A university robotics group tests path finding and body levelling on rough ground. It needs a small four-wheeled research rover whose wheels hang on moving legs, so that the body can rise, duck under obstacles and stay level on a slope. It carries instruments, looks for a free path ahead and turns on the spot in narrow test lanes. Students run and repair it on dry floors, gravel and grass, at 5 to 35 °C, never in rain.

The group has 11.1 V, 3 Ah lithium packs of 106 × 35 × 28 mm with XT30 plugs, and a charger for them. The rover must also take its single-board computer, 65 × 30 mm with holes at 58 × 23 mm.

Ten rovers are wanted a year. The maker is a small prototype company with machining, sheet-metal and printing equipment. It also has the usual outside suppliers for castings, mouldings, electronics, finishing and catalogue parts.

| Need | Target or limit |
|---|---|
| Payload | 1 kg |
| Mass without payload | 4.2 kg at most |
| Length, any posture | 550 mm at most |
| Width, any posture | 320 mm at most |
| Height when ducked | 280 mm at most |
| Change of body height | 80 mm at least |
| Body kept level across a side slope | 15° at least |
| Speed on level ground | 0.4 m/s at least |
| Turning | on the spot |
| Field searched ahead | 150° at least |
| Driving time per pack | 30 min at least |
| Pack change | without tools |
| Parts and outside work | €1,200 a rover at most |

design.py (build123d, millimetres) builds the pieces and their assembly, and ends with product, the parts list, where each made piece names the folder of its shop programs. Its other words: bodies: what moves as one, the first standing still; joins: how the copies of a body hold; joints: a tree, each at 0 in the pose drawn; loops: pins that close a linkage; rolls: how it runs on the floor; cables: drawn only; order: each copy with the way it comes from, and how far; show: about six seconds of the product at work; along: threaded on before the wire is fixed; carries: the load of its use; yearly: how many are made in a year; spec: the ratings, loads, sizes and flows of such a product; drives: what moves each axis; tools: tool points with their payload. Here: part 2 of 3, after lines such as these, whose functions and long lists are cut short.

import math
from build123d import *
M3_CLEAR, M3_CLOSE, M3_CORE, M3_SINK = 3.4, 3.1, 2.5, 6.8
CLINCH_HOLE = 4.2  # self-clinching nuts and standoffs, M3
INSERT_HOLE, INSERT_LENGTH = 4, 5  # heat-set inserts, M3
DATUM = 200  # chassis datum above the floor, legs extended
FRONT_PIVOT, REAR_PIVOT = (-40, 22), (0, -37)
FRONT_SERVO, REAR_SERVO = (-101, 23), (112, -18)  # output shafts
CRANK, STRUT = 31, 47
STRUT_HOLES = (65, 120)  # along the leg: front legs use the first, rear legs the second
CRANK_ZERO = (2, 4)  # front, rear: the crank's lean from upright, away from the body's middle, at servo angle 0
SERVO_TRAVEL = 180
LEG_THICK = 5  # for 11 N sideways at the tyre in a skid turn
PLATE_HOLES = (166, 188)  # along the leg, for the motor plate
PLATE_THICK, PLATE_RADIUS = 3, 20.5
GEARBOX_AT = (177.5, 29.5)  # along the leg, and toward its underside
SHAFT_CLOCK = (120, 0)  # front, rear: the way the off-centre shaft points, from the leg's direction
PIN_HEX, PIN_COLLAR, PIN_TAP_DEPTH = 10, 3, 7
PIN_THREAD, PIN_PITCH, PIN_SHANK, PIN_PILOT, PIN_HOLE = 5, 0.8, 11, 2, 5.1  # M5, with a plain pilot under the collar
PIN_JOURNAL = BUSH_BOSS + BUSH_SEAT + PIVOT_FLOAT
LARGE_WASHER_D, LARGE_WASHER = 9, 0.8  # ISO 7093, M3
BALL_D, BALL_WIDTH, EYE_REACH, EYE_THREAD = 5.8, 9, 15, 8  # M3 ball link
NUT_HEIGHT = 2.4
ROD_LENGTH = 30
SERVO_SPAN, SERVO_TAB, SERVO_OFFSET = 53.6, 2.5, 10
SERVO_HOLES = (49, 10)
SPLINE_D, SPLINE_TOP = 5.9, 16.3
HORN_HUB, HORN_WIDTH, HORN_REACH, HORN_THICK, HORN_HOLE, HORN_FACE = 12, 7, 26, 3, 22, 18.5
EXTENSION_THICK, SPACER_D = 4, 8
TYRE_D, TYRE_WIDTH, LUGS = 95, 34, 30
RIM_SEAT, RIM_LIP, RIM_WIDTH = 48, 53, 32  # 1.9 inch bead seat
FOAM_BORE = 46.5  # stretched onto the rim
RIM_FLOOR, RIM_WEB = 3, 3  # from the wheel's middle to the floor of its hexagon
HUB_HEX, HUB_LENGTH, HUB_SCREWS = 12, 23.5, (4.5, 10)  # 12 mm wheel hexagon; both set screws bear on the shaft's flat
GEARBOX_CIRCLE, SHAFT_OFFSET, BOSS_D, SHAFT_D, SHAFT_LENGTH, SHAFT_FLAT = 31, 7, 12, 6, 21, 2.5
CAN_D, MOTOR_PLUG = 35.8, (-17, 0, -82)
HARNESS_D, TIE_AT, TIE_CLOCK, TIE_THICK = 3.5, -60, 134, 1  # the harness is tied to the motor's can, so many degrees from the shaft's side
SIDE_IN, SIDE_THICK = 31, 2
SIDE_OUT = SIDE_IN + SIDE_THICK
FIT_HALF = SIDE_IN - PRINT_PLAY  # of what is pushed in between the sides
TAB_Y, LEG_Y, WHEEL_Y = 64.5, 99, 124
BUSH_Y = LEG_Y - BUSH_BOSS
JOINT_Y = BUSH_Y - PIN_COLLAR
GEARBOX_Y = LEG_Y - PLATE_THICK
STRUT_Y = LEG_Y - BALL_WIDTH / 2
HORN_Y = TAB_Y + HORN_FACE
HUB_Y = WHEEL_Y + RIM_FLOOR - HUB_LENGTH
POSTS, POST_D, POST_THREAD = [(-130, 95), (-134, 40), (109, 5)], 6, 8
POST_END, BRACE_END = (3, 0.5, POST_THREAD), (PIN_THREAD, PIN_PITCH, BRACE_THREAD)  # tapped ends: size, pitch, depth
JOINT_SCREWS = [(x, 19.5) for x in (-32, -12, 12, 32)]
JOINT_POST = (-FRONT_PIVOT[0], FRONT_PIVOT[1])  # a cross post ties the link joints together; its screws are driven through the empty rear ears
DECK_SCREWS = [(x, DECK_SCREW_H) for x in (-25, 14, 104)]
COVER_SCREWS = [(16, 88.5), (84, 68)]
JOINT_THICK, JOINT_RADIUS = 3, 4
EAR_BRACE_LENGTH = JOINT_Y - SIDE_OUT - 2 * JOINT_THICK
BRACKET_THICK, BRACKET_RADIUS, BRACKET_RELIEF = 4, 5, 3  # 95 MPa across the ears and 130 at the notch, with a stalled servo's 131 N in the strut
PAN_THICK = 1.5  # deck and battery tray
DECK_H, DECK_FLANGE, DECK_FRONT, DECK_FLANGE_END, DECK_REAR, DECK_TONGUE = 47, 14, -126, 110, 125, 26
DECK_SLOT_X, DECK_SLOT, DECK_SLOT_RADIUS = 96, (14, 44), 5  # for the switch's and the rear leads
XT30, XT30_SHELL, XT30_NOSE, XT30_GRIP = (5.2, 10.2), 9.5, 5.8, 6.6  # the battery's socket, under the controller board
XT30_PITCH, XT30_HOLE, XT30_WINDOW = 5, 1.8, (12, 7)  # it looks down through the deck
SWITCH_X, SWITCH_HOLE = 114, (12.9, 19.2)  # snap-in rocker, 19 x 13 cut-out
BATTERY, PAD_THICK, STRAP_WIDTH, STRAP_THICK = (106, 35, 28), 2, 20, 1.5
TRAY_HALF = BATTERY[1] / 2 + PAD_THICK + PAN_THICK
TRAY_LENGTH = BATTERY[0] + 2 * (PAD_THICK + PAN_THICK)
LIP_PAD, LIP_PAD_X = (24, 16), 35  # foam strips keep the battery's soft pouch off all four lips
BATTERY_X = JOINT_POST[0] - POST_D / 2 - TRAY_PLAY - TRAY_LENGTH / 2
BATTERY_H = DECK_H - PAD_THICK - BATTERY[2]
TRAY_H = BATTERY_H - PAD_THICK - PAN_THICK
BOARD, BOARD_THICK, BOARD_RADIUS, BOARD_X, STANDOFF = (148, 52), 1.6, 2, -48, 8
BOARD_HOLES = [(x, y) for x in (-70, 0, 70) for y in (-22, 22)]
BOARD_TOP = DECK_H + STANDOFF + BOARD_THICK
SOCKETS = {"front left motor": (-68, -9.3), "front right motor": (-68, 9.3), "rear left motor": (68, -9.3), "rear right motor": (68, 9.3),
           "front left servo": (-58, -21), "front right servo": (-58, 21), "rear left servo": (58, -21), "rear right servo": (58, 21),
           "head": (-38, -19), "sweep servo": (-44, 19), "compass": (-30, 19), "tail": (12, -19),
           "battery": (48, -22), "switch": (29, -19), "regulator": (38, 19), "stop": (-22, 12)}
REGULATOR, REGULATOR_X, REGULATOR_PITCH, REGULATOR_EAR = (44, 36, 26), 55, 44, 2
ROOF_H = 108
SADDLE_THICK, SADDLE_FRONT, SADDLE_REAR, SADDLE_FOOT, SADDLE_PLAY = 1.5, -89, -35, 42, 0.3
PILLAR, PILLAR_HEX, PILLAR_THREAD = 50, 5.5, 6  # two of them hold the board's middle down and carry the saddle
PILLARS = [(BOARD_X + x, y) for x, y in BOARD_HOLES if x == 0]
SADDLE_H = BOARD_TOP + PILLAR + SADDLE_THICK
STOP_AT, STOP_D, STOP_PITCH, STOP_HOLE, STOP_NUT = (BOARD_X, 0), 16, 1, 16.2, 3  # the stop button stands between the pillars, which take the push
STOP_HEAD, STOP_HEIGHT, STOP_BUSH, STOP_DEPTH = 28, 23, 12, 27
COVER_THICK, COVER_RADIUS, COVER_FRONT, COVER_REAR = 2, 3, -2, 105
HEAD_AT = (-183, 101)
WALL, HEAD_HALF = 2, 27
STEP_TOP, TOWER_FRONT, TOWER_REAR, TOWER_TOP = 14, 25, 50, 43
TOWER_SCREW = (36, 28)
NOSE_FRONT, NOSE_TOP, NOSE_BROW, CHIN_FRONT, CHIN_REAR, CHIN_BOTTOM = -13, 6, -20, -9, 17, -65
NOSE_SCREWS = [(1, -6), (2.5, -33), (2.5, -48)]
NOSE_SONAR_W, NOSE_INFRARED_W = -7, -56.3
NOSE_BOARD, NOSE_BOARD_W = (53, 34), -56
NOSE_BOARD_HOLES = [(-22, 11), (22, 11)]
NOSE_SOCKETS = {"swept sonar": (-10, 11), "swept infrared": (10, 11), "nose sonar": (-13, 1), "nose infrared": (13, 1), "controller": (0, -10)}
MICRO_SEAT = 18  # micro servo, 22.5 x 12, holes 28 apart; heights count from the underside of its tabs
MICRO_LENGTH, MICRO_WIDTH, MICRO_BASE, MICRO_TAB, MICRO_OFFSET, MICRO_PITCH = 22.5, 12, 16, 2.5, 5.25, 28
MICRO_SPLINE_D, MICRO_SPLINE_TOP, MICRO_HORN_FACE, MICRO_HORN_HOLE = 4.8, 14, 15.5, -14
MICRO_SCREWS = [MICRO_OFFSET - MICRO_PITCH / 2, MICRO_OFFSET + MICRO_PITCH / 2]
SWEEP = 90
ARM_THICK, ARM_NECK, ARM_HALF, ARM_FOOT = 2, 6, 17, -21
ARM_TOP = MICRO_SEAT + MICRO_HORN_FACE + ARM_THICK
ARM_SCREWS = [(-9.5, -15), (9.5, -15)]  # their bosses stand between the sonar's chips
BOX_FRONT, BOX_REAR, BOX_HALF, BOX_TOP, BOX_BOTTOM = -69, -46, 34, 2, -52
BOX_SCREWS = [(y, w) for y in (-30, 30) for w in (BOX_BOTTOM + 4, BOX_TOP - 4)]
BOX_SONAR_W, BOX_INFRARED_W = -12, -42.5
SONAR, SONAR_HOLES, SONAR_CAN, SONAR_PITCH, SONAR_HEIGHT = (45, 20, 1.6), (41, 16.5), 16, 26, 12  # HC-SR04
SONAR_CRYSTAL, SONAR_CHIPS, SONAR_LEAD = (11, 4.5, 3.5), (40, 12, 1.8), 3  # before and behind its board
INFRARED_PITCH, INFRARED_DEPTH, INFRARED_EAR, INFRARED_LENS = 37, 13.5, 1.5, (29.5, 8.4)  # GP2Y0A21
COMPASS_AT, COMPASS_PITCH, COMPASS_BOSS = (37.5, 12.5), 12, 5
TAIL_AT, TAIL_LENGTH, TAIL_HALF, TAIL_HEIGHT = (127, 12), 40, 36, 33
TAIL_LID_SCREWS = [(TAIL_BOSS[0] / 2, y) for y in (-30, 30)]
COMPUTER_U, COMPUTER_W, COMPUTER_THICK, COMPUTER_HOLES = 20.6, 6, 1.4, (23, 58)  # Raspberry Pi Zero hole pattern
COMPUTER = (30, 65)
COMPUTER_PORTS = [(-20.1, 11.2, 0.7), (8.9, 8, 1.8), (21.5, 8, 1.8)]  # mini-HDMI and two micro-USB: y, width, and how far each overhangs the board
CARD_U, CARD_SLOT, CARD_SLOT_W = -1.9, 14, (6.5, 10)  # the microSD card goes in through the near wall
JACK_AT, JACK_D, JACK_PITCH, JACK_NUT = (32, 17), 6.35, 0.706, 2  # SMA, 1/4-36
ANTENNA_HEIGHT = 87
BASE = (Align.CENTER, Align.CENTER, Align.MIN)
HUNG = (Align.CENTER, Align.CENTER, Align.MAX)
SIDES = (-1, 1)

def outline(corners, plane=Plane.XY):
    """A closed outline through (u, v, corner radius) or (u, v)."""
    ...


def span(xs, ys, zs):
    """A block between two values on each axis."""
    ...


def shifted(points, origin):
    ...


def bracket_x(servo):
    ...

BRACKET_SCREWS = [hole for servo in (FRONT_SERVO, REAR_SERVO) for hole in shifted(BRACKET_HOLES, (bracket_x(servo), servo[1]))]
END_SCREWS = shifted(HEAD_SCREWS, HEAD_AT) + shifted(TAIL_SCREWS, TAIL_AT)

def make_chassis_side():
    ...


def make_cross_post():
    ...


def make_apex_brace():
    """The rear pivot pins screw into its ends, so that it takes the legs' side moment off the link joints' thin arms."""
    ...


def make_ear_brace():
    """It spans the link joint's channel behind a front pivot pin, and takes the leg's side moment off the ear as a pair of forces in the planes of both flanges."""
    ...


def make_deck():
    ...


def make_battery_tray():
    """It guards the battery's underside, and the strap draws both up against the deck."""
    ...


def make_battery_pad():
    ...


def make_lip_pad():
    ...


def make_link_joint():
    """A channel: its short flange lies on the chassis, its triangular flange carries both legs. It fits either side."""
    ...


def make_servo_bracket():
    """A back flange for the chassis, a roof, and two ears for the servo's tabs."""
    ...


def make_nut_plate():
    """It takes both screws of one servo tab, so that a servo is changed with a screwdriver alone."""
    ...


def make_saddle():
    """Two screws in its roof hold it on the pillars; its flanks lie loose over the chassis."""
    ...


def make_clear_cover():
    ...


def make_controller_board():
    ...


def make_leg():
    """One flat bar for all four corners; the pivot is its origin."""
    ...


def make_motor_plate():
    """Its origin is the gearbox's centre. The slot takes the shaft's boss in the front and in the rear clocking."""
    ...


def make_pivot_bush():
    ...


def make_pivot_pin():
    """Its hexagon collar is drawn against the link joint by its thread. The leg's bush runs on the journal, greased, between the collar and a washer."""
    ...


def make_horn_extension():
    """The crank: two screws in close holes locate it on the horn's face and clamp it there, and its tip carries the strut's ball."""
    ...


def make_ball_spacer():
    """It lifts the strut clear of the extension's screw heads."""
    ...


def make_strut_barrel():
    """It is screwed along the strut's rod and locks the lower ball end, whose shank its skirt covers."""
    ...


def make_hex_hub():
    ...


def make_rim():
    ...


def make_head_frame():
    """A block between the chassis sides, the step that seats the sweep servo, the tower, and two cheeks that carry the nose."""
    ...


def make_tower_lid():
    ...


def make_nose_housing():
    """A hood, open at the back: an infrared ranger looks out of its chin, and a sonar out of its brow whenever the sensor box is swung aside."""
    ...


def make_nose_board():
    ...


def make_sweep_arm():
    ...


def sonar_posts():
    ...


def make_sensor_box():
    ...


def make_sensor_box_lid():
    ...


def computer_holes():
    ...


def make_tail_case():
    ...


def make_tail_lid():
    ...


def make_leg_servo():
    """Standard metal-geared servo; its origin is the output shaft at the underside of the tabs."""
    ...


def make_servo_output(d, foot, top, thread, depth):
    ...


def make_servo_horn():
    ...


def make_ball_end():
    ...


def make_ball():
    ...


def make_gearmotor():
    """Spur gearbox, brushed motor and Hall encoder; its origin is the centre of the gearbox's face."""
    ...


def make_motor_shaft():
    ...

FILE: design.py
def make_tyre():
    """Hollow rubber tyre for a 1.9 inch rim, with staggered shoulder lugs and a middle row of blocks."""
    seat, top, half = RIM_SEAT / 2, TYRE_D / 2 - 0.1, TYRE_WIDTH / 2
    outside = [(seat, 11, 0), (seat, 14.5, 0), (27, 14.5, 0), (27.5, 16, 0.8), (31, half - 0.6, 0), (31.3, half, 0), (32.3, half, 0), (32.6, half - 0.5, 0), (38, half - 0.6, 12), (top - 2.8, 14, 4)]
    inside = [(top - 5, 12.3, 3), (37, 14.2, 8), (29, 13.6, 1), (26.5, 11, 0)]
    flipped = lambda points: [(r, -z, radius) for r, z, radius in reversed(points)]
    shoulder = [(top, 4.2), (top, 13.2, 1.5), (top - 3.2, half - 0.2, 1), (39.5, half - 0.2), (39, 15), (top - 4, 12), (top - 4, 4.2)]
    with BuildPart() as lug:
        extrude(outline(shoulder, Plane.XZ), 2.7, both=True)
    with BuildPart() as tyre:
        revolve(outline([*outside, *flipped(outside), *flipped(inside), *inside], Plane.XZ), Axis.Z)
        with PolarLocations(0, LUGS):
            add(lug.part)
        with PolarLocations(0, LUGS, 180 / LUGS):
            add(lug.part, rotation=(180, 0, 0))
        with PolarLocations(top - 2, LUGS, 90 / LUGS):
            Box(4, 4.4, 5.6, rotation=(30, 0, 0))
    return tyre.part


def make_tyre_foam():
    with BuildPart() as foam:
        Cylinder(TYRE_D / 2 - 5.1, 18)
        Hole(FOAM_BORE / 2)
    return foam.part


def make_sweep_servo():
    with BuildPart() as servo:
        with Locations((MICRO_OFFSET, 0, -MICRO_BASE)):
            Box(MICRO_LENGTH, MICRO_WIDTH, MICRO_BASE + 6.5, align=BASE)
        with BuildSketch():
            with Locations((MICRO_OFFSET, 0)):
                Rectangle(MICRO_PITCH + 4.4, MICRO_WIDTH)
                with GridLocations(MICRO_PITCH, 0, 2, 1):
                    Circle(1.2, mode=Mode.SUBTRACT)
        extrude(amount=MICRO_TAB)
        Cylinder(5.8, 10.7, align=BASE)
        with Locations((6.5, 0)):
            Cylinder(2.8, 10.7, align=BASE)
        with Locations((0, 0, 10.7)):
            Hole(MICRO_SPLINE_D / 2 + 0.03, 8)
    return servo.part


def make_sweep_horn():
    with BuildPart() as horn:
        with BuildSketch():
            with Locations((MICRO_HORN_HOLE / 2, 0)):
                SlotCenterToCenter(-MICRO_HORN_HOLE, 7)
        extrude(amount=-3)
        Cylinder(3.3, 4.3, align=HUNG)
        with Locations((0, 0, MICRO_SPLINE_TOP - MICRO_HORN_FACE)):
            Cylinder(MICRO_SPLINE_D / 2, 4, align=HUNG, mode=Mode.SUBTRACT)
        Hole(2.2 / 2)
        with Locations((MICRO_HORN_HOLE, 0)):
            Hole(2 / 2)
    return horn.part


def make_sonar():
    """Its transducers look along +z from the face of its board."""
    with BuildPart() as sonar:
        Box(*SONAR, align=HUNG)
        with GridLocations(*SONAR_HOLES, 2, 2):
            Hole(2 / 2)
        with GridLocations(SONAR_PITCH, 0, 2, 1):
            Cylinder(SONAR_CAN / 2, SONAR_HEIGHT, align=BASE)
            with Locations((0, 0, SONAR_HEIGHT)):
                Hole(SONAR_CAN / 2 - 1.5, 0.8)
        with BuildSketch():
            with Locations((0, (SONAR[1] - SONAR_CRYSTAL[1]) / 2 - 0.8)):
                SlotOverall(*SONAR_CRYSTAL[:2])
        extrude(amount=SONAR_CRYSTAL[2])
        with Locations((0, 0, -SONAR[2])):
            with GridLocations(SONAR_CHIPS[0] / 2 - 3, 0, 3, 1):
                Box(6, *SONAR_CHIPS[1:], align=HUNG)
        add(span((-5, 5), (0.5 - SONAR[1] / 2, 2.5 - SONAR[1] / 2), (-SONAR[2] - SONAR_LEAD, 1.5)))  # the lead's soldered end and its tails
    return sonar.part


def make_infrared():
    """Its lenses look along +z from the back of its ears."""
    with BuildPart() as ranger:
        with BuildSketch():
            SlotCenterToCenter(INFRARED_PITCH, 7.5)
            with GridLocations(INFRARED_PITCH, 0, 2, 1):
                Circle(1.6, mode=Mode.SUBTRACT)
        extrude(amount=INFRARED_EAR)
        Box(INFRARED_LENS[0], 13, 7.2, align=BASE)
        Box(*INFRARED_LENS, INFRARED_DEPTH, align=BASE)
        with Locations((-10, 0, INFRARED_DEPTH), (10, 0, INFRARED_DEPTH)):
            Hole(3, 1)
        add(span((-5, 5), (6.5, 11.5), (-1, 4)))  # socket
    return ranger.part


def make_compass():
    with BuildPart() as compass:
        Box(18, 14, BOARD_THICK, align=HUNG)
        with Locations((-COMPASS_PITCH / 2, 4), (COMPASS_PITCH / 2, 4)):
            Hole(1.2)
        add(span((-6.3, 6.3), (-7, -4.5), (-8, -BOARD_THICK)))  # header
    return compass.part


def make_computer():
    with BuildPart() as computer:
        with BuildSketch():
            RectangleRounded(*COMPUTER, 3)
            with GridLocations(*COMPUTER_HOLES, 2, 2):
                Circle(2.75 / 2, mode=Mode.SUBTRACT)
        extrude(amount=COMPUTER_THICK)
        add([span((-14, -9), (-25.4, 25.4), (COMPUTER_THICK, 4)), span((-6, 9), (-12, 3), (COMPUTER_THICK, 2.8)), span((-5, 7), (7, 19), (COMPUTER_THICK, 3.2)),
             span((CARD_U - 6, CARD_U + 6), (-31, -19.5), (COMPUTER_THICK, 2.8)),
             *[span((9.5, COMPUTER[0] / 2 + over), (y - width / 2, y + width / 2), (COMPUTER_THICK, 4.2)) for y, width, over in COMPUTER_PORTS]])
    return computer.part


def make_radio():
    """Its origin is the shoulder of its SMA jack."""
    with BuildPart() as radio:
        extrude(outline([(-22, -6, 8), (4, -6, 1), (4, 14, 1), (-22, 14, 8)]), -12)
        Cylinder(JACK_D / 2, 9.5, align=BASE)
    return radio.part


def make_antenna():
    """A coupling nut along z, a knuckle, and the rod along +y."""
    with BuildPart() as antenna:
        Cylinder(4.5, 12, align=BASE)
        rod = [(0, -5), (5, -5, 1), (5, 14), (4.2, 30), (4, ANTENNA_HEIGHT, 3.5), (0, ANTENNA_HEIGHT)]
        revolve(outline(rod, Plane.XY.offset(11)), Axis((0, 0, 11), (0, 1, 0)))
        with Locations(Plane.YX):
            Hole(JACK_D / 2, 5.5)
    return antenna.part


def make_battery():
    with BuildPart() as battery:
        Box(*BATTERY, align=BASE)
        fillet(battery.edges().filter_by(Axis.X), 2)
    return battery.part


def make_battery_strap():
    """Over the deck, through its slots and round the tray; it closes underneath."""
    height = DECK_H + PAN_THICK - TRAY_H
    with BuildPart() as strap:
        with BuildSketch(Plane.YZ):
            with Locations((0, height / 2)):
                RectangleRounded(2 * (TRAY_HALF + STRAP_THICK), height + 2 * STRAP_THICK, STRAP_THICK + 0.2)
                RectangleRounded(2 * TRAY_HALF, height, 0.2, mode=Mode.SUBTRACT)
        extrude(amount=STRAP_WIDTH / 2, both=True)
    return strap.part


def make_battery_socket():
    """XT30 for boards; its origin is its mouth."""
    with BuildPart() as socket:
        Box(*XT30, XT30_SHELL, align=BASE)
        Box(XT30[0] - 1.4, XT30[1] - 1.4, XT30_NOSE + 0.2, align=BASE, mode=Mode.SUBTRACT)
        with Locations(*[(0, way * XT30_PITCH / 2, XT30_SHELL) for way in SIDES]):
            Cylinder(XT30_HOLE / 2 - 0.1, 3, align=BASE)
    return socket.part


def make_battery_plug():
    with BuildPart() as plug:
        Box(*XT30, XT30_GRIP, align=HUNG)
        Box(XT30[0] - 1.36, XT30[1] - 1.36, XT30_NOSE, align=BASE)
    return plug.part


def make_pillar():
    with BuildPart() as pillar:
        with BuildSketch():
            RegularPolygon(PILLAR_HEX / 2, 6, major_radius=False)
        extrude(amount=PILLAR)
        Cylinder(3 / 2, PILLAR_THREAD, align=HUNG)
        with Locations((0, 0, PILLAR)):
            Hole(3 / 2, PILLAR_THREAD + 1)
    return pillar.part


def make_grommet():
    """Edge strip round the deck's slot."""
    with BuildPart() as grommet:
        for level, thick, grow in ((-1, 1, 1.2), (0, PAN_THICK, 0), (PAN_THICK, 1, 1.2)):
            with BuildSketch(Plane.XY.offset(level)):
                RectangleRounded(DECK_SLOT[0] + 2 * grow, DECK_SLOT[1] + 2 * grow, DECK_SLOT_RADIUS + grow)
                RectangleRounded(DECK_SLOT[0] - 2.4, DECK_SLOT[1] - 2.4, DECK_SLOT_RADIUS - 1.2, mode=Mode.SUBTRACT)
            extrude(amount=thick)
    return grommet.part


def make_motor_tie():
    """Round the can, and over the harness on its +x side."""
    slope = math.acos((CAN_D - HARNESS_D) / (CAN_D + HARNESS_D))
    with BuildPart() as tie:
        with BuildSketch():
            for grow, mode in ((TIE_THICK, Mode.ADD), (0, Mode.SUBTRACT)):
                r = CAN_D / 2 + grow
                x, y = r * math.cos(slope), r * math.sin(slope)
                Circle(r, mode=mode)
                add(outline([(x, -y), (r / math.cos(slope), 0, HARNESS_D / 2 + grow), (x, y)]), mode=mode)
        extrude(amount=2.4, both=True)
    return tie.part


def make_post_tie():
    """Slantwise round a post along y and a harness along z."""
    post, reach = POST_D / 2, POST_D / 2 + HARNESS_D
    slant = Plane((0, 0, 0), (1, 0, 0), (0, 1, 1))
    with BuildPart() as tie:
        for grow, mode in ((TIE_THICK, Mode.ADD), (0, Mode.SUBTRACT)):
            half = [(-post - grow, 5.5 + grow, 2.5 + grow), (1.5, 5.5 + grow, 2 + grow), (reach + grow, 3.6 + grow, 1.5 + grow)]
            extrude(outline([*half, *[(u, -v, r) for u, v, r in reversed(half)]], slant), 1.25, both=True, mode=mode)
    return tie.part


def make_regulator():
    with BuildPart() as regulator:
        Box(*REGULATOR, align=BASE)
        with Locations((0, 0, REGULATOR[2])):
            with GridLocations(0, 5, 1, 7):
                Box(REGULATOR[0], 3, 8, align=HUNG, mode=Mode.SUBTRACT)
        with BuildSketch():
            SlotCenterToCenter(REGULATOR_PITCH, 8, rotation=90)
            with GridLocations(0, REGULATOR_PITCH, 1, 2):
                Circle(M3_CLEAR / 2, mode=Mode.SUBTRACT)
        extrude(amount=REGULATOR_EAR)
    return regulator.part


def make_main_switch():
    with BuildPart() as switch:
        Box(19, 12.7, 11, align=HUNG)
        Box(21, 15, 2, align=BASE)
        extrude(outline([(-8.3, 2), (8.3, 2), (8.3, 5.1), (0, 3.1), (-8.3, 3.1)], Plane.XZ), 5, both=True)
        for way in SIDES:
            extrude(outline([(way * 9.5, -PAN_THICK), (way * 10.1, -PAN_THICK), (way * 9.5, -7)], Plane.XZ), 2.5, both=True)
            add(span((way * 3.1, way * 3.9), (-2.4, 2.4), (-17.1, -11)))
    return switch.part


def make_stop_button():
    """Latching, with a mushroom head; its origin is the shoulder that rests on the saddle."""
    head, bush = STOP_HEAD / 2, STOP_D / 2
    with BuildPart() as stop:
        seen = [(0, STOP_HEIGHT), (head, STOP_HEIGHT, 4), (head, 14, 1.5), (10, 12), (10, 0), (bush, 0), (bush, -STOP_BUSH), (bush - 1, -STOP_BUSH),
                (bush - 1, -STOP_DEPTH), (0, -STOP_DEPTH)]
        revolve(outline(seen, Plane.XZ), Axis.Z)
    return stop.part


# ================================================================ standard parts
def shank(d, length):
    return [(d / 2, 0), (d / 2, 0.12 * d - length), (0.38 * d, -length), (0, -length)]


def make_button_screw(length):
    """ISO 7380, M3."""
    with BuildPart() as screw:
        revolve(outline([(0, 1.65), (1.3, 1.65), (2.2, 1.15), (2.85, 0.3), (2.85, 0), *shank(3, length)], Plane.XZ), Axis.Z)
        with BuildSketch(Plane.XY.offset(1.65)):
            RegularPolygon(1, 6, major_radius=False)
        extrude(amount=-1.1, mode=Mode.SUBTRACT)
    return screw.part


def make_sunk_screw(length):
    """ISO 10642, M3; its origin is the top of its head."""
    with BuildPart() as screw:
        revolve(outline([(0, 0), (3.36, 0), (1.5, -1.86), *shank(3, length)[1:]], Plane.XZ), Axis.Z)
        with BuildSketch():
            RegularPolygon(1, 6, major_radius=False)
        extrude(amount=-1.1, mode=Mode.SUBTRACT)
    return screw.part


def make_pan_screw(d, length, tapping=False):
    """ISO 7045, or a tapping screw with the same kind of head."""
    head, height = {1.7: (3.2, 1.4), 2: (4, 1.6), 2.2: (4.2, 1.8), 2.9: (5.5, 2.4), 3: (5.6, 2.4), 4: (8, 3.1)}[d]
    stem = [(d / 2, 0), (d / 2, 0.8 * d - length), (0.1 * d, -length), (0, -length)] if tapping else shank(d, length)
    with BuildPart() as screw:
        revolve(outline([(0, height), (head / 2, height, 0.55 * height), (head / 2, 0), *stem], Plane.XZ), Axis.Z)
        with BuildSketch(Plane.XY.offset(height)):
            Rectangle(0.5 * head, 0.12 * head)
            Rectangle(0.12 * head, 0.5 * head)
        extrude(amount=-0.6 * height, mode=Mode.SUBTRACT)
    return screw.part


def make_set_screw():
    with BuildPart() as screw:
        revolve(outline([(0, 0), *shank(3, 4)], Plane.XZ), Axis.Z)
        with BuildSketch():
            RegularPolygon(0.75, 6, major_radius=False)
        extrude(amount=-1.5, mode=Mode.SUBTRACT)
    return screw.part


def make_nut(d, flats, height, ring=0):
    """A hexagon nut; with the height of its nylon ring, ISO 10511."""
    with BuildPart() as nut:
        with BuildSketch():
            RegularPolygon(flats / 2, 6, major_radius=False)
        extrude(amount=height)
        if ring:
            with Locations((0, 0, height)):
                Cone(0.47 * flats, 0.4 * flats, ring, align=BASE)
        Hole(d / 2)
    return nut.part


def make_clinch_nut():
    with BuildPart() as nut:
        Cylinder(6.3 / 2, 1.5, align=BASE)
        Cylinder(CLINCH_HOLE / 2, 0.9, align=HUNG)
        Hole(3 / 2)
    return nut.part


def make_ring(outer, bore, length, align=BASE):
    """Washers, inserts, standoffs and rod, without their knurls and heads"""
    with BuildPart() as ring:
        Cylinder(outer / 2, length, align=align)
        if bore:
            Hole(bore / 2)
    return ring.part


# ================================================================ places
def facing(point, z_dir, x_dir=None):
    return Plane(origin=point, z_dir=z_dir, x_dir=x_dir or ((0, 1, 0) if z_dir[0] else (1, 0, 0))).location


def polar(length, angle):
    return Vector(length, 0).rotate(Axis.Z, angle)


def outboard(point, y, side, angle=0, way=1):
    """At (x, h), y from the middle on that side: z points outboard (way -1: inboard) and x along the angle."""
    x, h = tuple(point)[:2]
    along = polar(1, angle)
    return facing((x, side * y, DATUM + h), (0, side * way, 0), (along.X, 0, along.Y))


def both_sides(points, y, way=1):
    return [outboard(point, y, side, way=way) for side in SIDES for point in points]


def bearing(vector):
    return math.degrees(math.atan2(vector.Y, vector.X))


class Corner:
    """One corner's four-bar linkage, standing on the floor. Points are (x, h), and angles run from +x toward +z."""

    def __init__(self, rear, side):
        self.name = ("front", "rear")[rear] + (" left" if side < 0 else " right")
        self.rear, self.side, self.out = rear, side, (-1, 1)[rear]
        self.pivot, self.servo = Vector((FRONT_PIVOT, REAR_PIVOT)[rear]), Vector((FRONT_SERVO, REAR_SERVO)[rear])
        axle = Vector(GEARBOX_AT) + polar(SHAFT_OFFSET, SHAFT_CLOCK[rear])
        droop = math.degrees(math.asin((DATUM + self.pivot.Y - TYRE_D / 2) / axle.length)) - bearing(axle)
        self.leg = -droop if rear else 180 + droop
        self.axle, self.gearbox, self.pin = self.on_leg(axle.X, axle.Y), self.on_leg(*GEARBOX_AT), self.on_leg(STRUT_HOLES[rear])
        self.clock = self.leg - self.out * SHAFT_CLOCK[rear]
        reach = self.pin - self.servo
        knee = math.degrees(math.acos((CRANK ** 2 + reach.length ** 2 - STRUT ** 2) / (2 * CRANK * reach.length)))
        self.crank = bearing(reach) + self.out * knee
        self.tip = self.servo + polar(CRANK, self.crank)
        self.strut = bearing(self.pin - self.tip)
        self.servo_angle = (self.out * (90 - self.crank) - CRANK_ZERO[rear]) % 360
        self.at_servo = self.place(self.servo, TAB_Y, 180 * rear)
        self.at_horn = self.place(self.servo, HORN_Y, self.crank)
        self.at_strut = self.place(self.tip, STRUT_Y, self.strut)
        self.at_motor = self.place(self.gearbox, GEARBOX_Y, self.clock)
        self.at_tie = self.at_motor * Rot(0, 0, -side * self.out * TIE_CLOCK)
        self.at_post = CHASSIS * Pos(POSTS[-rear][0], SOCKETS[f"{self.name} motor"][1], POSTS[-rear][1]) * Rot(0, 90 - 90 * rear, 0)
        self.at_plate = self.place(self.gearbox, GEARBOX_Y if side * self.out > 0 else LEG_Y, self.leg, side * self.out)
        self.at_wheel = self.place(self.axle, WHEEL_Y, -90)
        self.at_tabs = [self.at_servo * Pos(SERVO_OFFSET, 0) * hole for hole in GridLocations(*SERVO_HOLES, 2, 2)]

    def on_leg(self, along, under=0):
        return self.pivot + polar(along, self.leg) + polar(under, self.leg - self.out * 90)

    def place(self, point, y, angle=0, way=1):
        return outboard(point, y, self.side, angle, way)

    def world(self, point, y):
        return [point.X, self.side * y, DATUM + point.Y]


CHASSIS = Pos(0, 0, DATUM)
CORNERS = [Corner(rear, side) for rear in (0, 1) for side in SIDES]
DECK = CHASSIS * Pos(0, 0, DECK_H)
HEAD = CHASSIS * Pos(HEAD_AT[0], 0, HEAD_AT[1])
TAIL = CHASSIS * Pos(TAIL_AT[0], 0, TAIL_AT[1])
MICRO = HEAD * Pos(0, 0, MICRO_SEAT)
AT_BOARD = CHASSIS * Pos(BOARD_X, 0, BOARD_TOP)
INLET = AT_BOARD * facing((*SOCKETS["battery"], -BOARD_THICK - XT30_SHELL), (0, 0, 1), (0, 1, 0))
TRAY = CHASSIS * Pos(BATTERY_X, 0, TRAY_H)
AT_STOP = CHASSIS * Pos(*STOP_AT, SADDLE_H)
LIP_PADS = [*[(way * (TRAY_LENGTH / 2 - PAN_THICK), 0, (-way, 0, 0)) for way in SIDES],
            *[(way * LIP_PAD_X, side * (TRAY_HALF - PAN_THICK), (0, -side, 0)) for side in SIDES for way in SIDES]]
JACK = TAIL * facing((JACK_AT[0], WALL - TAIL_HALF, JACK_AT[1]), (0, -1, 0))
AT_NOSE_BOARD = HEAD * facing((CHIN_REAR, 0, NOSE_BOARD_W), (1, 0, 0))
AT_COMPASS = HEAD * Pos(*COMPASS_AT, TOWER_TOP - WALL - COMPASS_BOSS)
AT_SONARS = [HEAD * facing((NOSE_FRONT + WALL, 0, NOSE_SONAR_W), (-1, 0, 0), (0, -1, 0)), HEAD * facing((BOX_FRONT + SONAR_HEIGHT, 0, BOX_SONAR_W), (-1, 0, 0))]
AT_INFRAREDS = [HEAD * facing((front + INFRARED_DEPTH, 0, w), (-1, 0, 0), (0, -1, 0)) for front, w in ((CHIN_FRONT, NOSE_INFRARED_W), (BOX_FRONT, BOX_INFRARED_W))]
FLIP, ALONG = Rot(180, 0, 0), Rot(0, 90, 0)

if __name__ == "__main__":
    side_plate, post, link_joint, bracket = make_chassis_side(), make_cross_post(), make_link_joint(), make_servo_bracket()
    leg, motor_plate, bush, pin, ear_brace = make_leg(), make_motor_plate(), make_pivot_bush(), make_pivot_pin(), make_ear_brace()
    extension, spacer, barrel, hub, rim = make_horn_extension(), make_ball_spacer(), make_strut_barrel(), make_hex_hub(), make_rim()
    servo, horn, ball_end, ball = make_leg_servo(), make_servo_horn(), make_ball_end(), make_ball()
    spline = make_servo_output(SPLINE_D, 2.6, SPLINE_TOP, 3, 6)
    motor, shaft, tyre, foam = make_gearmotor(), make_motor_shaft(), make_tyre(), make_tyre_foam()
    sonar, infrared, nut_plate, motor_tie, post_tie = make_sonar(), make_infrared(), make_nut_plate(), make_motor_tie(), make_post_tie()
    button = {length: make_button_screw(length) for length in (6, 8, 10, 12, 14, 20, 22)}
    tiny, small, long, large = (make_pan_screw(d, length, True) for d, length in ((1.7, 6.5), (2.2, 6.5), (2.2, 9.5), (2.9, 9.5)))
    tab_screw, wheel_screw, set_screw, sunk_screw = make_pan_screw(3, 10), make_pan_screw(4, 10), make_set_screw(), make_sunk_screw(12)
    locknut, nut, clinch = make_nut(3, 5.5, NUT_HEIGHT, 1.6), make_nut(3, 5.5, NUT_HEIGHT), make_clinch_nut()
    insert, standoff = make_ring(INSERT_HOLE, 3, INSERT_LENGTH, HUNG), make_ring(CLINCH_HOLE, 3, STANDOFF)
    rod, washer = make_ring(3, 0, ROD_LENGTH, HUNG), make_ring(9, 4.3, 0.8)
    large_washer, pillar, pad, lip_pad = make_ring(LARGE_WASHER_D, 3.2, LARGE_WASHER), make_pillar(), make_battery_pad(), make_lip_pad()
    assembly = Compound(children=[
        *[outboard((0, 0), y, -1) * side_plate for y in (SIDE_IN, -SIDE_OUT)],  # Chassis side
        *[place * clinch for place in both_sides(JOINT_SCREWS + COVER_SCREWS, SIDE_IN, -1)],  # Side nut
        *[outboard(point, 0, 1) * post for point in [*POSTS, JOINT_POST, *BRACKET_SCREWS]],  # Cross post
        *[place * button[8] for place in both_sides(POSTS, SIDE_OUT)],  # Post screw
        DECK * make_deck(),  # Deck-1
        *[place * clinch for place in both_sides(DECK_SCREWS, SIDE_IN - PAN_THICK, -1)],  # Deck nut
        *[place * button[6] for place in both_sides(DECK_SCREWS, SIDE_OUT)],  # Deck screw
        *[DECK * Pos(BOARD_X + x, y) * standoff for x, y in BOARD_HOLES],  # Board standoff
        DECK * Pos(BOARD_X, 0, STANDOFF) * make_controller_board(),  # Controller board-1
        *[AT_BOARD * Pos(x, y) * button[6] for x, y in BOARD_HOLES if x],  # Board screw
        *[CHASSIS * Pos(x, y, BOARD_TOP) * pillar for x, y in PILLARS],  # Saddle pillar
        DECK * Pos(REGULATOR_X, 0, PAN_THICK) * make_regulator(),  # Servo regulator-1
        *[DECK * Pos(REGULATOR_X, way * REGULATOR_PITCH / 2) * FLIP * clinch for way in SIDES],  # Regulator nut
        *[DECK * Pos(REGULATOR_X, way * REGULATOR_PITCH / 2, PAN_THICK + REGULATOR_EAR) * button[6] for way in SIDES],  # Regulator screw
        DECK * Pos(SWITCH_X, 0, PAN_THICK) * Rot(0, 0, 90) * make_main_switch(),  # Main switch-1
        DECK * Pos(DECK_SLOT_X, 0) * make_grommet(),  # Grommet-1
        INLET * make_battery_socket(),  # Battery socket-1
        INLET * make_battery_plug(),  # Battery plug-1
        *[c.at_post * post_tie for c in CORNERS],  # Post tie
        TRAY * make_battery_tray(),  # Battery tray-1
        *[CHASSIS * Pos(BATTERY_X, 0, h - PAD_THICK) * pad for h in (BATTERY_H, DECK_H)],  # Battery pad
        *[TRAY * facing((x, y, BATTERY_H - TRAY_H + LIP_PAD[1] / 2), inward) * lip_pad for x, y, inward in LIP_PADS],  # Lip pad
        CHASSIS * Pos(BATTERY_X, 0, BATTERY_H) * make_battery(),  # Battery-1
        TRAY * make_battery_strap(),  # Battery strap-1
        *[CHASSIS * Rot(0, 0, turn) * Pos(0, -SIDE_OUT) * link_joint for turn in (0, 180)],  # Link joint
        *[place * button[8] for place in both_sides(JOINT_SCREWS, SIDE_OUT + JOINT_THICK)],  # Joint screw
        *[place * button[12] for place in both_sides([JOINT_POST], SIDE_OUT + JOINT_THICK)],  # Joint post screw
        *[place * ear_brace for place in both_sides([FRONT_PIVOT], (SIDE_OUT + JOINT_Y) / 2)],  # Ear brace
        *[place * button[10] for place in both_sides([FRONT_PIVOT], SIDE_OUT, -1)],  # Ear brace screw
        outboard(REAR_PIVOT, 0, 1) * make_apex_brace(),  # Apex brace-1
        *[CHASSIS * Pos(bracket_x(tuple(c.servo)), c.side * SIDE_OUT, c.servo.Y) * Rot(0, 0, 90 + 90 * c.side) * bracket for c in CORNERS],  # Servo bracket
        *[place * sunk_screw for place in both_sides(BRACKET_SCREWS, SIDE_OUT + BRACKET_THICK)],  # Bracket screw
        *[c.at_servo * servo for c in CORNERS],  # Leg servo
        *[c.at_servo * spline for c in CORNERS],  # Leg servo output
        *[hole * Pos(0, 0, SERVO_TAB) * tab_screw for c in CORNERS for hole in c.at_tabs],  # Servo screw
        *[c.at_servo * Pos(SERVO_OFFSET + way * SERVO_HOLES[0] / 2, 0, -BRACKET_THICK) * FLIP * nut_plate for c in CORNERS for way in SIDES],  # Nut plate
        *[c.at_horn * horn for c in CORNERS],  # Servo horn
        *[c.at_horn * extension for c in CORNERS],  # Horn extension
        *[c.at_horn * Pos(0, 0, EXTENSION_THICK) * button[10] for c in CORNERS],  # Horn screw
        *[c.at_horn * Pos(HORN_HOLE, 0, EXTENSION_THICK) * button[8] for c in CORNERS],  # Extension screw
        *[c.at_horn * Pos(CRANK, 0) * FLIP * button[22] for c in CORNERS],  # Crank screw
        *[c.at_horn * Pos(CRANK, 0, EXTENSION_THICK) * spacer for c in CORNERS],  # Ball spacer
        *[c.place(c.tip, LEG_Y) * locknut for c in CORNERS],  # Crank nut
        *[c.at_strut * Pos(x, 0) * ball for c in CORNERS for x in (0, STRUT)],  # Ball
        *[c.at_strut * Pos(x, 0) * Rot(0, 0, turn) * ball_end for c in CORNERS for x, turn in ((0, 0), (STRUT, 180))],  # Ball end
        *[c.at_strut * Pos((STRUT + ROD_LENGTH) / 2, 0) * ALONG * rod for c in CORNERS],  # Strut rod
        *[c.at_strut * Pos(EYE_REACH, 0) * ALONG * nut for c in CORNERS],  # Strut nut
        *[c.at_strut * Pos(EYE_REACH + NUT_HEIGHT, 0) * ALONG * barrel for c in CORNERS],  # Strut barrel
        *[c.place(c.pin, LEG_Y + LEG_THICK) * button[20] for c in CORNERS],  # Strut screw
        *[c.place(c.pin, LEG_Y - BALL_WIDTH, way=-1) * locknut for c in CORNERS],  # Leg nut
        *[c.place(c.pivot, LEG_Y, c.leg) * leg for c in CORNERS],  # Leg
        *[c.place(c.pivot, BUSH_Y) * bush for c in CORNERS],  # Pivot bush
        *[c.place(c.pivot, JOINT_Y) * pin for c in CORNERS],  # Pivot pin
        *[c.place(c.pivot, BUSH_Y + PIN_JOURNAL) * large_washer for c in CORNERS],  # Pivot washer
        *[c.place(c.pivot, BUSH_Y + PIN_JOURNAL + LARGE_WASHER) * button[6] for c in CORNERS],  # Pivot screw
        *[c.at_plate * motor_plate for c in CORNERS],  # Motor plate
        *[c.place(c.on_leg(x), LEG_Y + LEG_THICK) * button[14] for c in CORNERS for x in PLATE_HOLES],  # Plate screw
        *[c.place(c.on_leg(x), GEARBOX_Y, way=-1) * locknut for c in CORNERS for x in PLATE_HOLES],  # Plate nut
        *[c.at_motor * motor for c in CORNERS],  # Gearmotor
        *[c.place(c.axle, GEARBOX_Y, -90) * shaft for c in CORNERS],  # Gearmotor shaft
        *[c.at_motor * hole * Pos(0, 0, PLATE_THICK) * button[8] for c in CORNERS for hole in PolarLocations(GEARBOX_CIRCLE / 2, 6, 30)],  # Motor screw
        *[c.at_tie * Pos(0, 0, TIE_AT) * motor_tie for c in CORNERS],  # Motor tie
        *[c.place(c.axle, HUB_Y, -90) * Rot(0, 0, -90) * hub for c in CORNERS],  # Hex hub
        *[c.place(c.axle, HUB_Y + z, -90) * Pos(SHAFT_FLAT + 4, 0) * ALONG * set_screw for c in CORNERS for z in HUB_SCREWS],  # Hub set screw
        *[c.at_wheel * rim for c in CORNERS],  # Rim
        *[c.at_wheel * foam for c in CORNERS],  # Tyre foam
        *[c.at_wheel * tyre for c in CORNERS],  # Tyre
        *[c.at_wheel * Pos(0, 0, RIM_FLOOR + RIM_WEB) * washer for c in CORNERS],  # Wheel washer
        *[c.at_wheel * Pos(0, 0, RIM_FLOOR + RIM_WEB + 0.8) * wheel_screw for c in CORNERS],  # Wheel screw
        HEAD * make_head_frame(),  # Head frame-1
        *[place * insert for place in both_sides(END_SCREWS, FIT_HALF)],  # Insert
        *[place * button[6] for place in both_sides(END_SCREWS, SIDE_OUT)],  # End screw
        HEAD * make_tower_lid(),  # Tower lid-1
        *[place * small for place in both_sides(shifted([TOWER_SCREW], HEAD_AT), HEAD_HALF)],  # Tower screw
        AT_COMPASS * make_compass(),  # Compass-1

        *[AT_COMPASS * Pos(way * COMPASS_PITCH / 2, 4, -BOARD_THICK) * FLIP * small for way in SIDES],  # Compass screw
        HEAD * make_nose_housing(),  # Nose housing-1
        *[place * small for place in both_sides(shifted(NOSE_SCREWS, HEAD_AT), HEAD_HALF)],  # Nose screw
        AT_NOSE_BOARD * make_nose_board(),  # Nose board-1
        *[AT_NOSE_BOARD * Pos(y, w, BOARD_THICK) * small for y, w in NOSE_BOARD_HOLES],  # Nose board screw
        *[place * sonar for place in AT_SONARS],  # Sonar
        *[HEAD * place * Pos(0, 0, SONAR[2]) * tiny for place in sonar_posts()],  # Sonar screw
        *[place * infrared for place in AT_INFRAREDS],  # Infrared ranger
        *[place * Pos(way * INFRARED_PITCH / 2, 0) * FLIP * large for place in AT_INFRAREDS for way in SIDES],  # Infrared screw
        MICRO * make_sweep_servo(),  # Sweep servo-1
        MICRO * make_servo_output(MICRO_SPLINE_D, 2.8, MICRO_SPLINE_TOP, 2, 6),  # Sweep servo output-1
        *[MICRO * Pos(u, 0, MICRO_TAB) * long for u in MICRO_SCREWS],  # Sweep servo screw
        MICRO * Pos(0, 0, MICRO_HORN_FACE) * make_sweep_horn(),  # Sweep horn-1
        HEAD * make_sweep_arm(),  # Sweep arm-1
        HEAD * Pos(0, 0, ARM_TOP) * make_pan_screw(2, 8),  # Sweep horn screw-1
        HEAD * Pos(MICRO_HORN_HOLE, 0, ARM_TOP) * make_pan_screw(2, 5),  # Sweep arm screw-1
        HEAD * make_sensor_box(),  # Sensor box-1
        HEAD * make_sensor_box_lid(),  # Sensor box lid-1
        *[HEAD * facing((BOX_REAR, y, w), (1, 0, 0)) * small for y, w in BOX_SCREWS],  # Box screw
        *[HEAD * facing((BOX_REAR + ARM_THICK, y, w), (1, 0, 0)) * large for y, w in ARM_SCREWS],  # Box arm screw
        TAIL * make_tail_case(),  # Tail case-1
        TAIL * Pos(COMPUTER_U, 0, COMPUTER_W) * make_computer(),  # Computer-1
        *[TAIL * Pos(u, y, COMPUTER_W + COMPUTER_THICK) * small for u, y in computer_holes()],  # Computer screw
        JACK * make_radio(),  # Radio-1
        JACK * Pos(0, 0, WALL) * make_nut(JACK_D, 8, JACK_NUT),  # Jack nut-1
        JACK * Pos(0, 0, WALL + JACK_NUT) * make_antenna(),  # Antenna-1
        TAIL * Pos(0, 0, TAIL_HEIGHT) * make_tail_lid(),  # Tail lid-1
        *[TAIL * Pos(u, y, TAIL_HEIGHT + WALL) * small for u, y in TAIL_LID_SCREWS],  # Tail lid screw
        CHASSIS * Pos(0, 0, SADDLE_H) * make_saddle(),  # Saddle-1
        *[CHASSIS * Pos(x, y, SADDLE_H) * button[6] for x, y in PILLARS],  # Saddle screw
        AT_STOP * make_stop_button(),  # Stop button-1
        AT_STOP * Pos(0, 0, -SADDLE_THICK - STOP_NUT) * make_nut(STOP_D, 20, STOP_NUT),  # Stop nut-1
        CHASSIS * Pos(0, 0, ROOF_H) * make_clear_cover(),  # Clear cover-1
        *[place * button[6] for place in both_sides(COVER_SCREWS, SIDE_OUT + COVER_THICK)],  # Cover screw
    ])


# ================================================================ product
def made(folder, material, finish):
    return {"folder": folder, "material": material, "finish": finish}


def unit(name, finish, material, grams, threads=()):
    return {"bought": name, "finish": finish, "material": material, "grams": grams, "threads": list(threads)}


def thread(d, pitch, start, end, male=False):
    return {"male": male, "d": d, "pitch": pitch, "from": list(start), "to": list(end)}


def copies(name, count, group=0):
    """The names of that many copies of a piece, in its group-th run."""
    return [f"{name}-{group * count + k + 1}" for k in range(count)]


SHEET = "aluminium 5052-H32"
GREY, ANODISED = "#34363a plastic", "black anodised"
LEG_SERVO = "standard digital servo DS3235, steel gears, 5 to 7.4 V, 3.1 N m at 6 V, 2.1 A stalled, 180 degrees"
SWEEP_SERVO = "micro servo SG90, 4.8 to 6 V, 0.18 N m, 180 degrees"
GEARMOTOR = "DC gear motor JGB37-545, 12 V 10 W, 56:1, 107 rpm, with Hall sensors"
BALL_LINK = "ball link M3 with flanged 5.8 mm ball"
STOP_BUTTON = "latching stop button for 16 mm hole, red 28 mm head, turned to release, one break contact, 12 V 1 A"
# Machine screws without a locknut are bought with a nylon locking patch
STANDARD = {
    "CLINCH M3": ["Side nut", "Deck nut", "Regulator nut"], "STANDOFF M3x8": ["Board standoff"], "INSERT M3x5": ["Insert"],
    "ISO7380 M3x6": ["Deck screw", "Board screw", "Regulator screw", "End screw", "Cover screw", "Saddle screw", "Pivot screw"],
    "ISO7380 M3x8": ["Post screw", "Joint screw", "Extension screw", "Motor screw"], "ISO10642 M3x12": ["Bracket screw"],
    "ISO7380 M3x10": ["Horn screw", "Ear brace screw"], "ISO7380 M3x12": ["Joint post screw"], "ISO7380 M3x14": ["Plate screw"], "ISO7380 M3x20": ["Strut screw"],
    "ISO7380 M3x22": ["Crank screw"], "ISO7045 M3x10": ["Servo screw"], "ISO7045 M4x10": ["Wheel screw"], "ISO7045 M2x8": ["Sweep horn screw"],
    "ISO7045 M2x5": ["Sweep arm screw"], "ISO4026 M3x4": ["Hub set screw"], "ISO7089 M4": ["Wheel washer"], "ISO4032 M3": ["Strut nut"],
    "ISO10511 M3": ["Crank nut", "Leg nut", "Plate nut"], "ROD M3x30": ["Strut rod"],
    "TAPPING 2.2x6.5": ["Tower screw", "Compass screw", "Nose screw", "Nose board screw", "Box screw", "Computer screw", "Tail lid screw"],
    "TAPPING 1.7x6.5": ["Sonar screw"], "TAPPING 2.2x9.5": ["Sweep servo screw"], "TAPPING 2.9x9.5": ["Infrared screw", "Box arm screw"],
}
PIECES = {
    "Chassis side": made("chassis_side", SHEET, "aluminium"),
    "Cross post": made("cross_post", "aluminium 6061-T6", "aluminium"),
    "Deck": made("deck", SHEET, "aluminium"),
    "Battery tray": made("battery_tray", SHEET, "aluminium"),
    "Battery pad": made("battery_pad", "foam", "black foam"),
    "Lip pad": made("lip_pad", "foam", "black foam"),
    "Link joint": made("link_joint", SHEET, "aluminium"),
    "Servo bracket": made("servo_bracket", SHEET, ANODISED),
    "Nut plate": made("nut_plate", "stainless steel 304", "stainless steel"),
    "Saddle": made("saddle", SHEET, "#e2bd2a paint"),
    "Clear cover": made("clear_cover", "acrylic", "clear"),
    "Controller board": made("controller_board", "FR4", "blue plastic"),
    "Leg": made("leg", SHEET, "aluminium"),
    "Motor plate": made("motor_plate", SHEET, "aluminium"),
    "Pivot bush": made("pivot_bush", "phosphor bronze", "bronze"),
    "Pivot pin": made("pivot_pin", "stainless steel 303", "stainless steel"),
    "Apex brace": made("apex_brace", "aluminium 6061-T6", "aluminium"),
    "Ear brace": made("ear_brace", "aluminium 6061-T6", "aluminium"),
    "Horn extension": made("horn_extension", SHEET, ANODISED),
    "Ball spacer": made("ball_spacer", "aluminium 6061-T6", "aluminium"),
    "Strut barrel": made("strut_barrel", "aluminium 6061-T6", "#e2bd2a paint"),
    "Hex hub": made("hex_hub", "brass C360", "brass"),
    "Rim": made("rim", "ABS", "black plastic"),
    "Head frame": made("head_frame", "ABS", GREY),
    "Tower lid": made("tower_lid", "ABS", GREY),
    "Nose housing": made("nose_housing", "ABS", GREY),
    "Nose board": made("nose_board", "FR4", "#5a2a1a plastic"),
    "Sweep arm": made("sweep_arm", SHEET, "#5c5c5c paint"),
    "Sensor box": made("sensor_box", "ABS", GREY),
    "Sensor box lid": made("sensor_box_lid", "ABS", GREY),
    "Tail case": made("tail_case", "PETG", "clear"),
    "Tail lid": made("tail_lid", "PETG", "clear"),
    "Leg servo": unit(LEG_SERVO, "black plastic", "ABS", 57),
    "Leg servo output": unit(LEG_SERVO, "steel", "steel", 3, [thread(3, 0.5, (0, 0, SPLINE_TOP), (0, 0, SPLINE_TOP - 6))]),
    "Servo horn": unit("aluminium servo arm, 25T spline", ANODISED, "aluminium", 2.5, [thread(3, 0.5, (HORN_HOLE, 0, 0), (HORN_HOLE, 0, -HORN_THICK))]),
    "Ball end": unit(BALL_LINK, "blackened steel", "steel", 2.5, [thread(3, 0.5, (EYE_REACH, 0, 0), (EYE_REACH - EYE_THREAD, 0, 0))]),
    "Ball": unit(BALL_LINK, "stainless steel", "stainless steel", 1),
    "Gearmotor": unit(GEARMOTOR, "zinc steel", "steel", 310, [thread(3, 0.5, hole.position, hole.position - (0, 0, 6)) for hole in PolarLocations(GEARBOX_CIRCLE / 2, 6, 30)]),
    "Gearmotor shaft": unit(GEARMOTOR, "steel", "steel", 8),
    "Tyre": unit("model crawler tyre 95 x 34 for 1.9 inch rims", "black rubber", "rubber", 55),
    "Tyre foam": unit("foam insert for 95 mm crawler tyres", "grey foam", "foam", 4),
    "Sweep servo": unit(SWEEP_SERVO, "#14509a plastic", "ABS", 8.5),
    "Sweep servo output": unit(SWEEP_SERVO, "white plastic", "acetal", 0.5, [thread(2, 0.4, (0, 0, MICRO_SPLINE_TOP), (0, 0, MICRO_SPLINE_TOP - 6))]),
    "Sweep horn": unit("aluminium micro servo arm, 21T spline", "#14509a paint", "aluminium", 1, [thread(2, 0.4, (MICRO_HORN_HOLE, 0, 0), (MICRO_HORN_HOLE, 0, -3))]),
    "Sonar": unit("ultrasonic range sensor HC-SR04, 5 V 15 mA, without header, on a soldered lead with a JST PH plug", "#7fb8b4 paint", "aluminium", 8.5),
    "Infrared ranger": unit("infrared range sensor GP2Y0A21, 5 V 30 mA", "black plastic", "ABS", 3.5),
    "Compass": unit("compass sensor module QMC5883L, 3.3 V 1 mA", "blue plastic", "FR4", 2),
    "Computer": unit("single-board computer Raspberry Pi Zero 2 W, 5 V 2 W", "green plastic", "FR4", 11),
    "Radio": unit("radio module nRF24L01+ PA, 2.4 GHz, SPI, with SMA jack, 3.3 V 0.4 W", "#2a2220 plastic", "ABS", 12, [thread(JACK_D, JACK_PITCH, (0, 0, 0), (0, 0, 9.5), True)]),
    "Jack nut": unit("SMA panel nut 1/4-36", "brass", "brass", 0.4, [thread(JACK_D, JACK_PITCH, (0, 0, 0), (0, 0, JACK_NUT))]),
    "Antenna": unit("rod antenna 2.4 GHz, SMA", "black plastic", "ABS", 9, [thread(JACK_D, JACK_PITCH, (0, 0, 0), (0, 0, 5.5))]),
    "Battery": unit("lithium polymer battery 3S 11.1 V 3000 mAh 30 A, with protection and balancing board and thermistor", "#20222c plastic", "PVC", 235),
    "Battery strap": unit("hook-and-loop strap 20 x 200", "black fabric", "fabric", 4),
    "Battery socket": unit("board connector XT30UPB-M, 15 A", "yellow plastic", "PA6", 1),
    "Battery plug": unit("connector XT30U-F, 15 A", "yellow plastic", "PA6", 1),
    "Saddle pillar": unit("hexagon spacer M3 x 50, male and female", "aluminium", "aluminium", 3.5,
                          [thread(3, 0.5, (0, 0, 0), (0, 0, -PILLAR_THREAD), True), thread(3, 0.5, (0, 0, PILLAR), (0, 0, PILLAR - PILLAR_THREAD - 1))]),
    "Pivot washer": unit("large washer ISO 7093 M3", "stainless steel", "stainless steel", 0.35),
    "Grommet": unit("grommet edge strip for 1.5 mm sheet", "black rubber", "rubber", 1),
    "Motor tie": unit("cable tie 4.8 x 160", "#e2bd2a plastic", "PA6", 1),
    "Post tie": unit("cable tie 2.5 x 100", "black plastic", "PA6", 0.2),
    "Servo regulator": unit("step-down regulator module 12 V to 6 V 10 A with heat sink", "#1c2030 paint", "aluminium", 60),
    "Main switch": unit("rocker switch 19 x 13, 12 V 20 A", "black plastic", "PA6", 4),
    "Stop button": unit(STOP_BUTTON, "red plastic", "ABS", 15, [thread(STOP_D, STOP_PITCH, (0, 0, 0), (0, 0, -STOP_BUSH), True)]),
    "Stop nut": unit(STOP_BUTTON, "black plastic", "PA6", 1, [thread(STOP_D, STOP_PITCH, (0, 0, 0), (0, 0, STOP_NUT))]),
    **{name: {"bought": size, "finish": "brass" if size.startswith("INSERT") else "zinc steel"} for size, names in STANDARD.items() for name in names},
}
PIECES["Horn screw"]["finish"] = "blackened steel"
for name, half, ends in (("Cross post", SIDE_IN, (POST_END, POST_END)), ("Apex brace", JOINT_Y - JOINT_THICK, (BRACE_END, BRACE_END)), ("Ear brace", EAR_BRACE_LENGTH / 2, (BRACE_END, POST_END))):
    PIECES[name]["threads"] = [thread(size, pitch, (0, 0, way * half), (0, 0, way * (half - depth))) for way, (size, pitch, depth) in zip((1, -1), ends)]
PIECES["Pivot pin"]["threads"] = [thread(PIN_THREAD, PIN_PITCH, (0, 0, -PIN_SHANK), (0, 0, -PIN_PILOT), True),
                                  thread(3, 0.5, *[(0, 0, PIN_COLLAR + PIN_JOURNAL - depth) for depth in (0, PIN_TAP_DEPTH)])]


def of_corner(k, *pieces):
    """That corner's copies of pieces given by name, or as (name, copies in each corner)."""
    return [copy for piece in pieces for copy in (copies(*piece, k) if isinstance(piece, tuple) else copies(piece, 1, k))]


SWEPT = ["Sweep servo output-1", "Sweep horn-1", "Sweep arm-1", "Sweep horn screw-1", "Sweep arm screw-1", "Sensor box-1", "Sensor box lid-1", "Sonar-2",
         "Infrared ranger-2", *copies("Sonar screw", 4), *copies("Infrared screw", 2, 1), *copies("Box screw", 4), *copies("Box arm screw", 2)]
BODIES = {"chassis": [], "sensor": SWEPT}
JOINTS = [{"name": "sweep", "type": "hinge", "on": "chassis", "moves": "sensor", "at": list(MICRO.position), "axis": [0, 0, 1], "range": [-SWEEP, SWEEP]}]
DRIVES = [{"joint": "sweep", "by": ["Sweep servo-1", "Sweep servo output-1"], "rated": 0.06, "peak": 0.18, "speed": 600}]
LOOPS = []
JOINS = [["Sweep horn-1", "Sweep servo output-1", "press"],  # a spline, held on by its screw
         ["Battery plug-1", "Battery socket-1", "press"],  # its sprung contacts hold it
         ["Main switch-1", "Deck-1", "snap"], ["Grommet-1", "Deck-1", "snap"], ["Battery socket-1", "Controller board-1", "solder"],
         *[[copy, "Battery tray-1", "glue"] for copy in ["Battery pad-1", *copies("Lip pad", 6)]], ["Battery pad-2", "Deck-1", "glue"],
         ["Battery strap-1", "Deck-1", "tie"], ["Battery strap-1", "Battery tray-1", "tie"],
         *[[copy, "Deck-1", "press"] for copy in copies("Deck nut", 6) + copies("Board standoff", 6) + copies("Regulator nut", 2)],
         *[[copy, f"Chassis side-{k + 1}", "press"] for k in (0, 1) for copy in copies("Side nut", 6, k)],
         *[[copy, ("Head frame-1", "Tail case-1")[k % 2], "press"] for k in range(4) for copy in copies("Insert", 2, k)]]  # knurled, and melted in
for k, c in enumerate(CORNERS):
    crank, strut, leg_body, wheel = (f"{c.name} {part}" for part in ("crank", "strut", "leg", "wheel"))
    upper_ball, lower_ball = copies("Ball", 2, k)
    BODIES[crank] = [upper_ball, *of_corner(k, "Leg servo output", "Servo horn", "Horn extension", "Horn screw", "Extension screw", "Crank screw", "Ball spacer", "Crank nut")]
    BODIES[strut] = of_corner(k, ("Ball end", 2), "Strut rod", "Strut nut", "Strut barrel")
    BODIES[leg_body] = [lower_ball, *of_corner(k, "Leg", "Pivot bush", "Strut screw", "Leg nut", "Motor plate", ("Plate screw", 2), ("Plate nut", 2), "Gearmotor", ("Motor screw", 6), "Motor tie")]
    BODIES[wheel] = of_corner(k, "Gearmotor shaft", "Hex hub", ("Hub set screw", 2), "Rim", "Tyre foam", "Tyre", "Wheel washer", "Wheel screw")
    JOINTS += [
        {"name": f"{c.name} servo", "type": "hinge", "on": "chassis", "moves": crank, "at": c.world(c.servo, HORN_Y), "axis": [0, c.out, 0],
         "range": [round(-c.servo_angle, 1), round(SERVO_TRAVEL - c.servo_angle, 1)]},
        {"name": f"{c.name} eye", "type": "hinge", "on": crank, "moves": strut, "at": c.world(c.tip, STRUT_Y), "axis": [0, c.out, 0]},
        {"name": f"{c.name} pivot", "type": "hinge", "on": "chassis", "moves": leg_body, "at": c.world(c.pivot, LEG_Y), "axis": [0, c.out, 0]},
        {"name": f"{c.name} axle", "type": "hinge", "on": leg_body, "moves": wheel, "at": c.world(c.axle, WHEEL_Y), "axis": [0, -1, 0]}]
    LOOPS.append({"between": [strut, leg_body], "at": c.world(c.pin, STRUT_Y), "axis": [0, 1, 0]})
    # With the payload a front servo holds 0.4 N m on level ground and 0.9 on two diagonal wheels. For moments it holds 1.2 in a skid turn,
    # 1.6 against its wheel's rated torque and 2.4 against the wheel's peak; a rear servo needs 1.3 at most.
    # The gearmotor would stall at 1.5 N m on 11.1 V; its bridge limits it to 1.14 A, which is the peak given here.
    DRIVES += [{"joint": f"{c.name} servo", "by": of_corner(k, "Leg servo", "Leg servo output"), "rated": 1, "peak": 3.1, "speed": 430},
               {"joint": f"{c.name} axle", "by": of_corner(k, "Gearmotor", "Gearmotor shaft"), "rated": 0.6, "peak": 0.8, "speed": 590}]
    JOINS += [[*of_corner(k, "Servo horn", "Leg servo output"), "press"],  # a spline, held on by its screw
              [*of_corner(k, "Pivot bush", "Leg"), "press"], [*of_corner(k, "Tyre foam", "Rim"), "press"], [*of_corner(k, "Tyre", "Rim"), "glue"],
              [*of_corner(k, "Motor tie", "Gearmotor"), "tie"], [*of_corner(k, "Post tie"), f"Cross post-{1 + 2 * c.rear}", "tie"]]


# ---------------------------------------------------------------- cables
def cable(d, finish, *runs):
    """A cable along runs of (body, corners), each corner rounded as widely as its neighbours leave room for."""
    corners = [(body, Vector(*point)) for body, points in runs for point in points]
    ways = [b[1] - a[1] for a, b in zip(corners, corners[1:])]
    room = [way.length * (1 if k in (0, len(ways) - 1) else 0.5) for k, way in enumerate(ways)]
    through = [(*corners[0], ways[0])]
    for k, (body, point) in enumerate(corners[1:-1]):
        cut = min(room[k], room[k + 1], 30)
        through += [(body, point - ways[k].normalized() * cut, ways[k]), (body, point + ways[k + 1].normalized() * cut, ways[k + 1])]
    through = [a for k, (a, b) in enumerate(zip(through, through[1:] + [(*corners[-1], 0)])) if k == 0 or (a[1] - b[1]).length > 1]
    if (through[1][1] - through[0][1]).length < 1:
        del through[1]
    through.append((*corners[-1], ways[-1]))
    return {"d": d, "finish": finish, "through": [[body, [round(v, 2) for v in point], [round(v, 3) for v in way.normalized()]] for body, point, way in through]}


def plugged(name, height, dx=0):
    """The way up out of a socket of the controller board."""
    x, y = SOCKETS[name]
    return [(BOARD_X + x + dx, y, DATUM + BOARD_TOP), (BOARD_X + x + dx, y, height)]


def on(place, *points):
    return [tuple((place * Pos(*point)).position) for point in points]


def into_nose_board(name, reach):
    y, w = NOSE_SOCKETS[name]
    return on(AT_NOSE_BOARD, (y, w, reach), (y, w, BOARD_THICK))


def motor_harness(c):
    """Tied to a post and to its motor, with a loop between that is slack for the whole stroke. Left and right share a sleeve."""
    s = c.side
    x, y, z = on(c.at_post, ((POST_D + HARNESS_D) / 2, 0, 0))[0]
    loop = [(u, 2 * s, w) for u, w in HARNESS_LOOPS[c.rear]]
    if c.rear:
        over = [(101, -14, 292), (119, -14, 320), (136, -14, 301), (DECK_SLOT_X, y, 262)] if s < 0 else [(DECK_SLOT_X, y, 298)]
        inside = [*plugged(f"{c.name} motor", 298), *over, (DECK_SLOT_X, y, 234), (x, y, 218), (x, y, 196), (127, 2 * s, 182), (125, 2 * s, 146)]
        tail = [(192, 6 * s, 84), (160, 54 * s, 82)]
    else:
        down = [(-144, -16, 258), (-156, -24, 234), (-152, -18, 205), (-130, -4, 178)] if s < 0 else [(-144, 14, 232), (-124, 14, 208), (-122, 6, 182)]
        inside = [*plugged(f"{c.name} motor", z), (-144, y, z), *down]
        tail = [(-148, 6 * s, 60), (-116, 54 * s, 78), (-110, 56 * s, 34)]
    along_can = on(c.at_tie, *[((CAN_D + HARNESS_D) / 2, 0, depth) for depth in (TIE_AT + 16, MOTOR_PLUG[2])])
    plug = on(c.at_motor, (MOTOR_PLUG[0] + 3.5, -s * c.out * 7.5, MOTOR_PLUG[2]))
    return cable(HARNESS_D, "#b8962a plastic", ("chassis", inside + loop), (f"{c.name} leg", tail + along_can + plug))


def harness_sleeve(corners):
    first, bend, last = (Vector(x, 0, z) for x, z in corners)
    return cable(8, "#0f8078 rubber", ("chassis", [first + (bend - first).normalized() * 13, bend, (bend + last) / 2]))
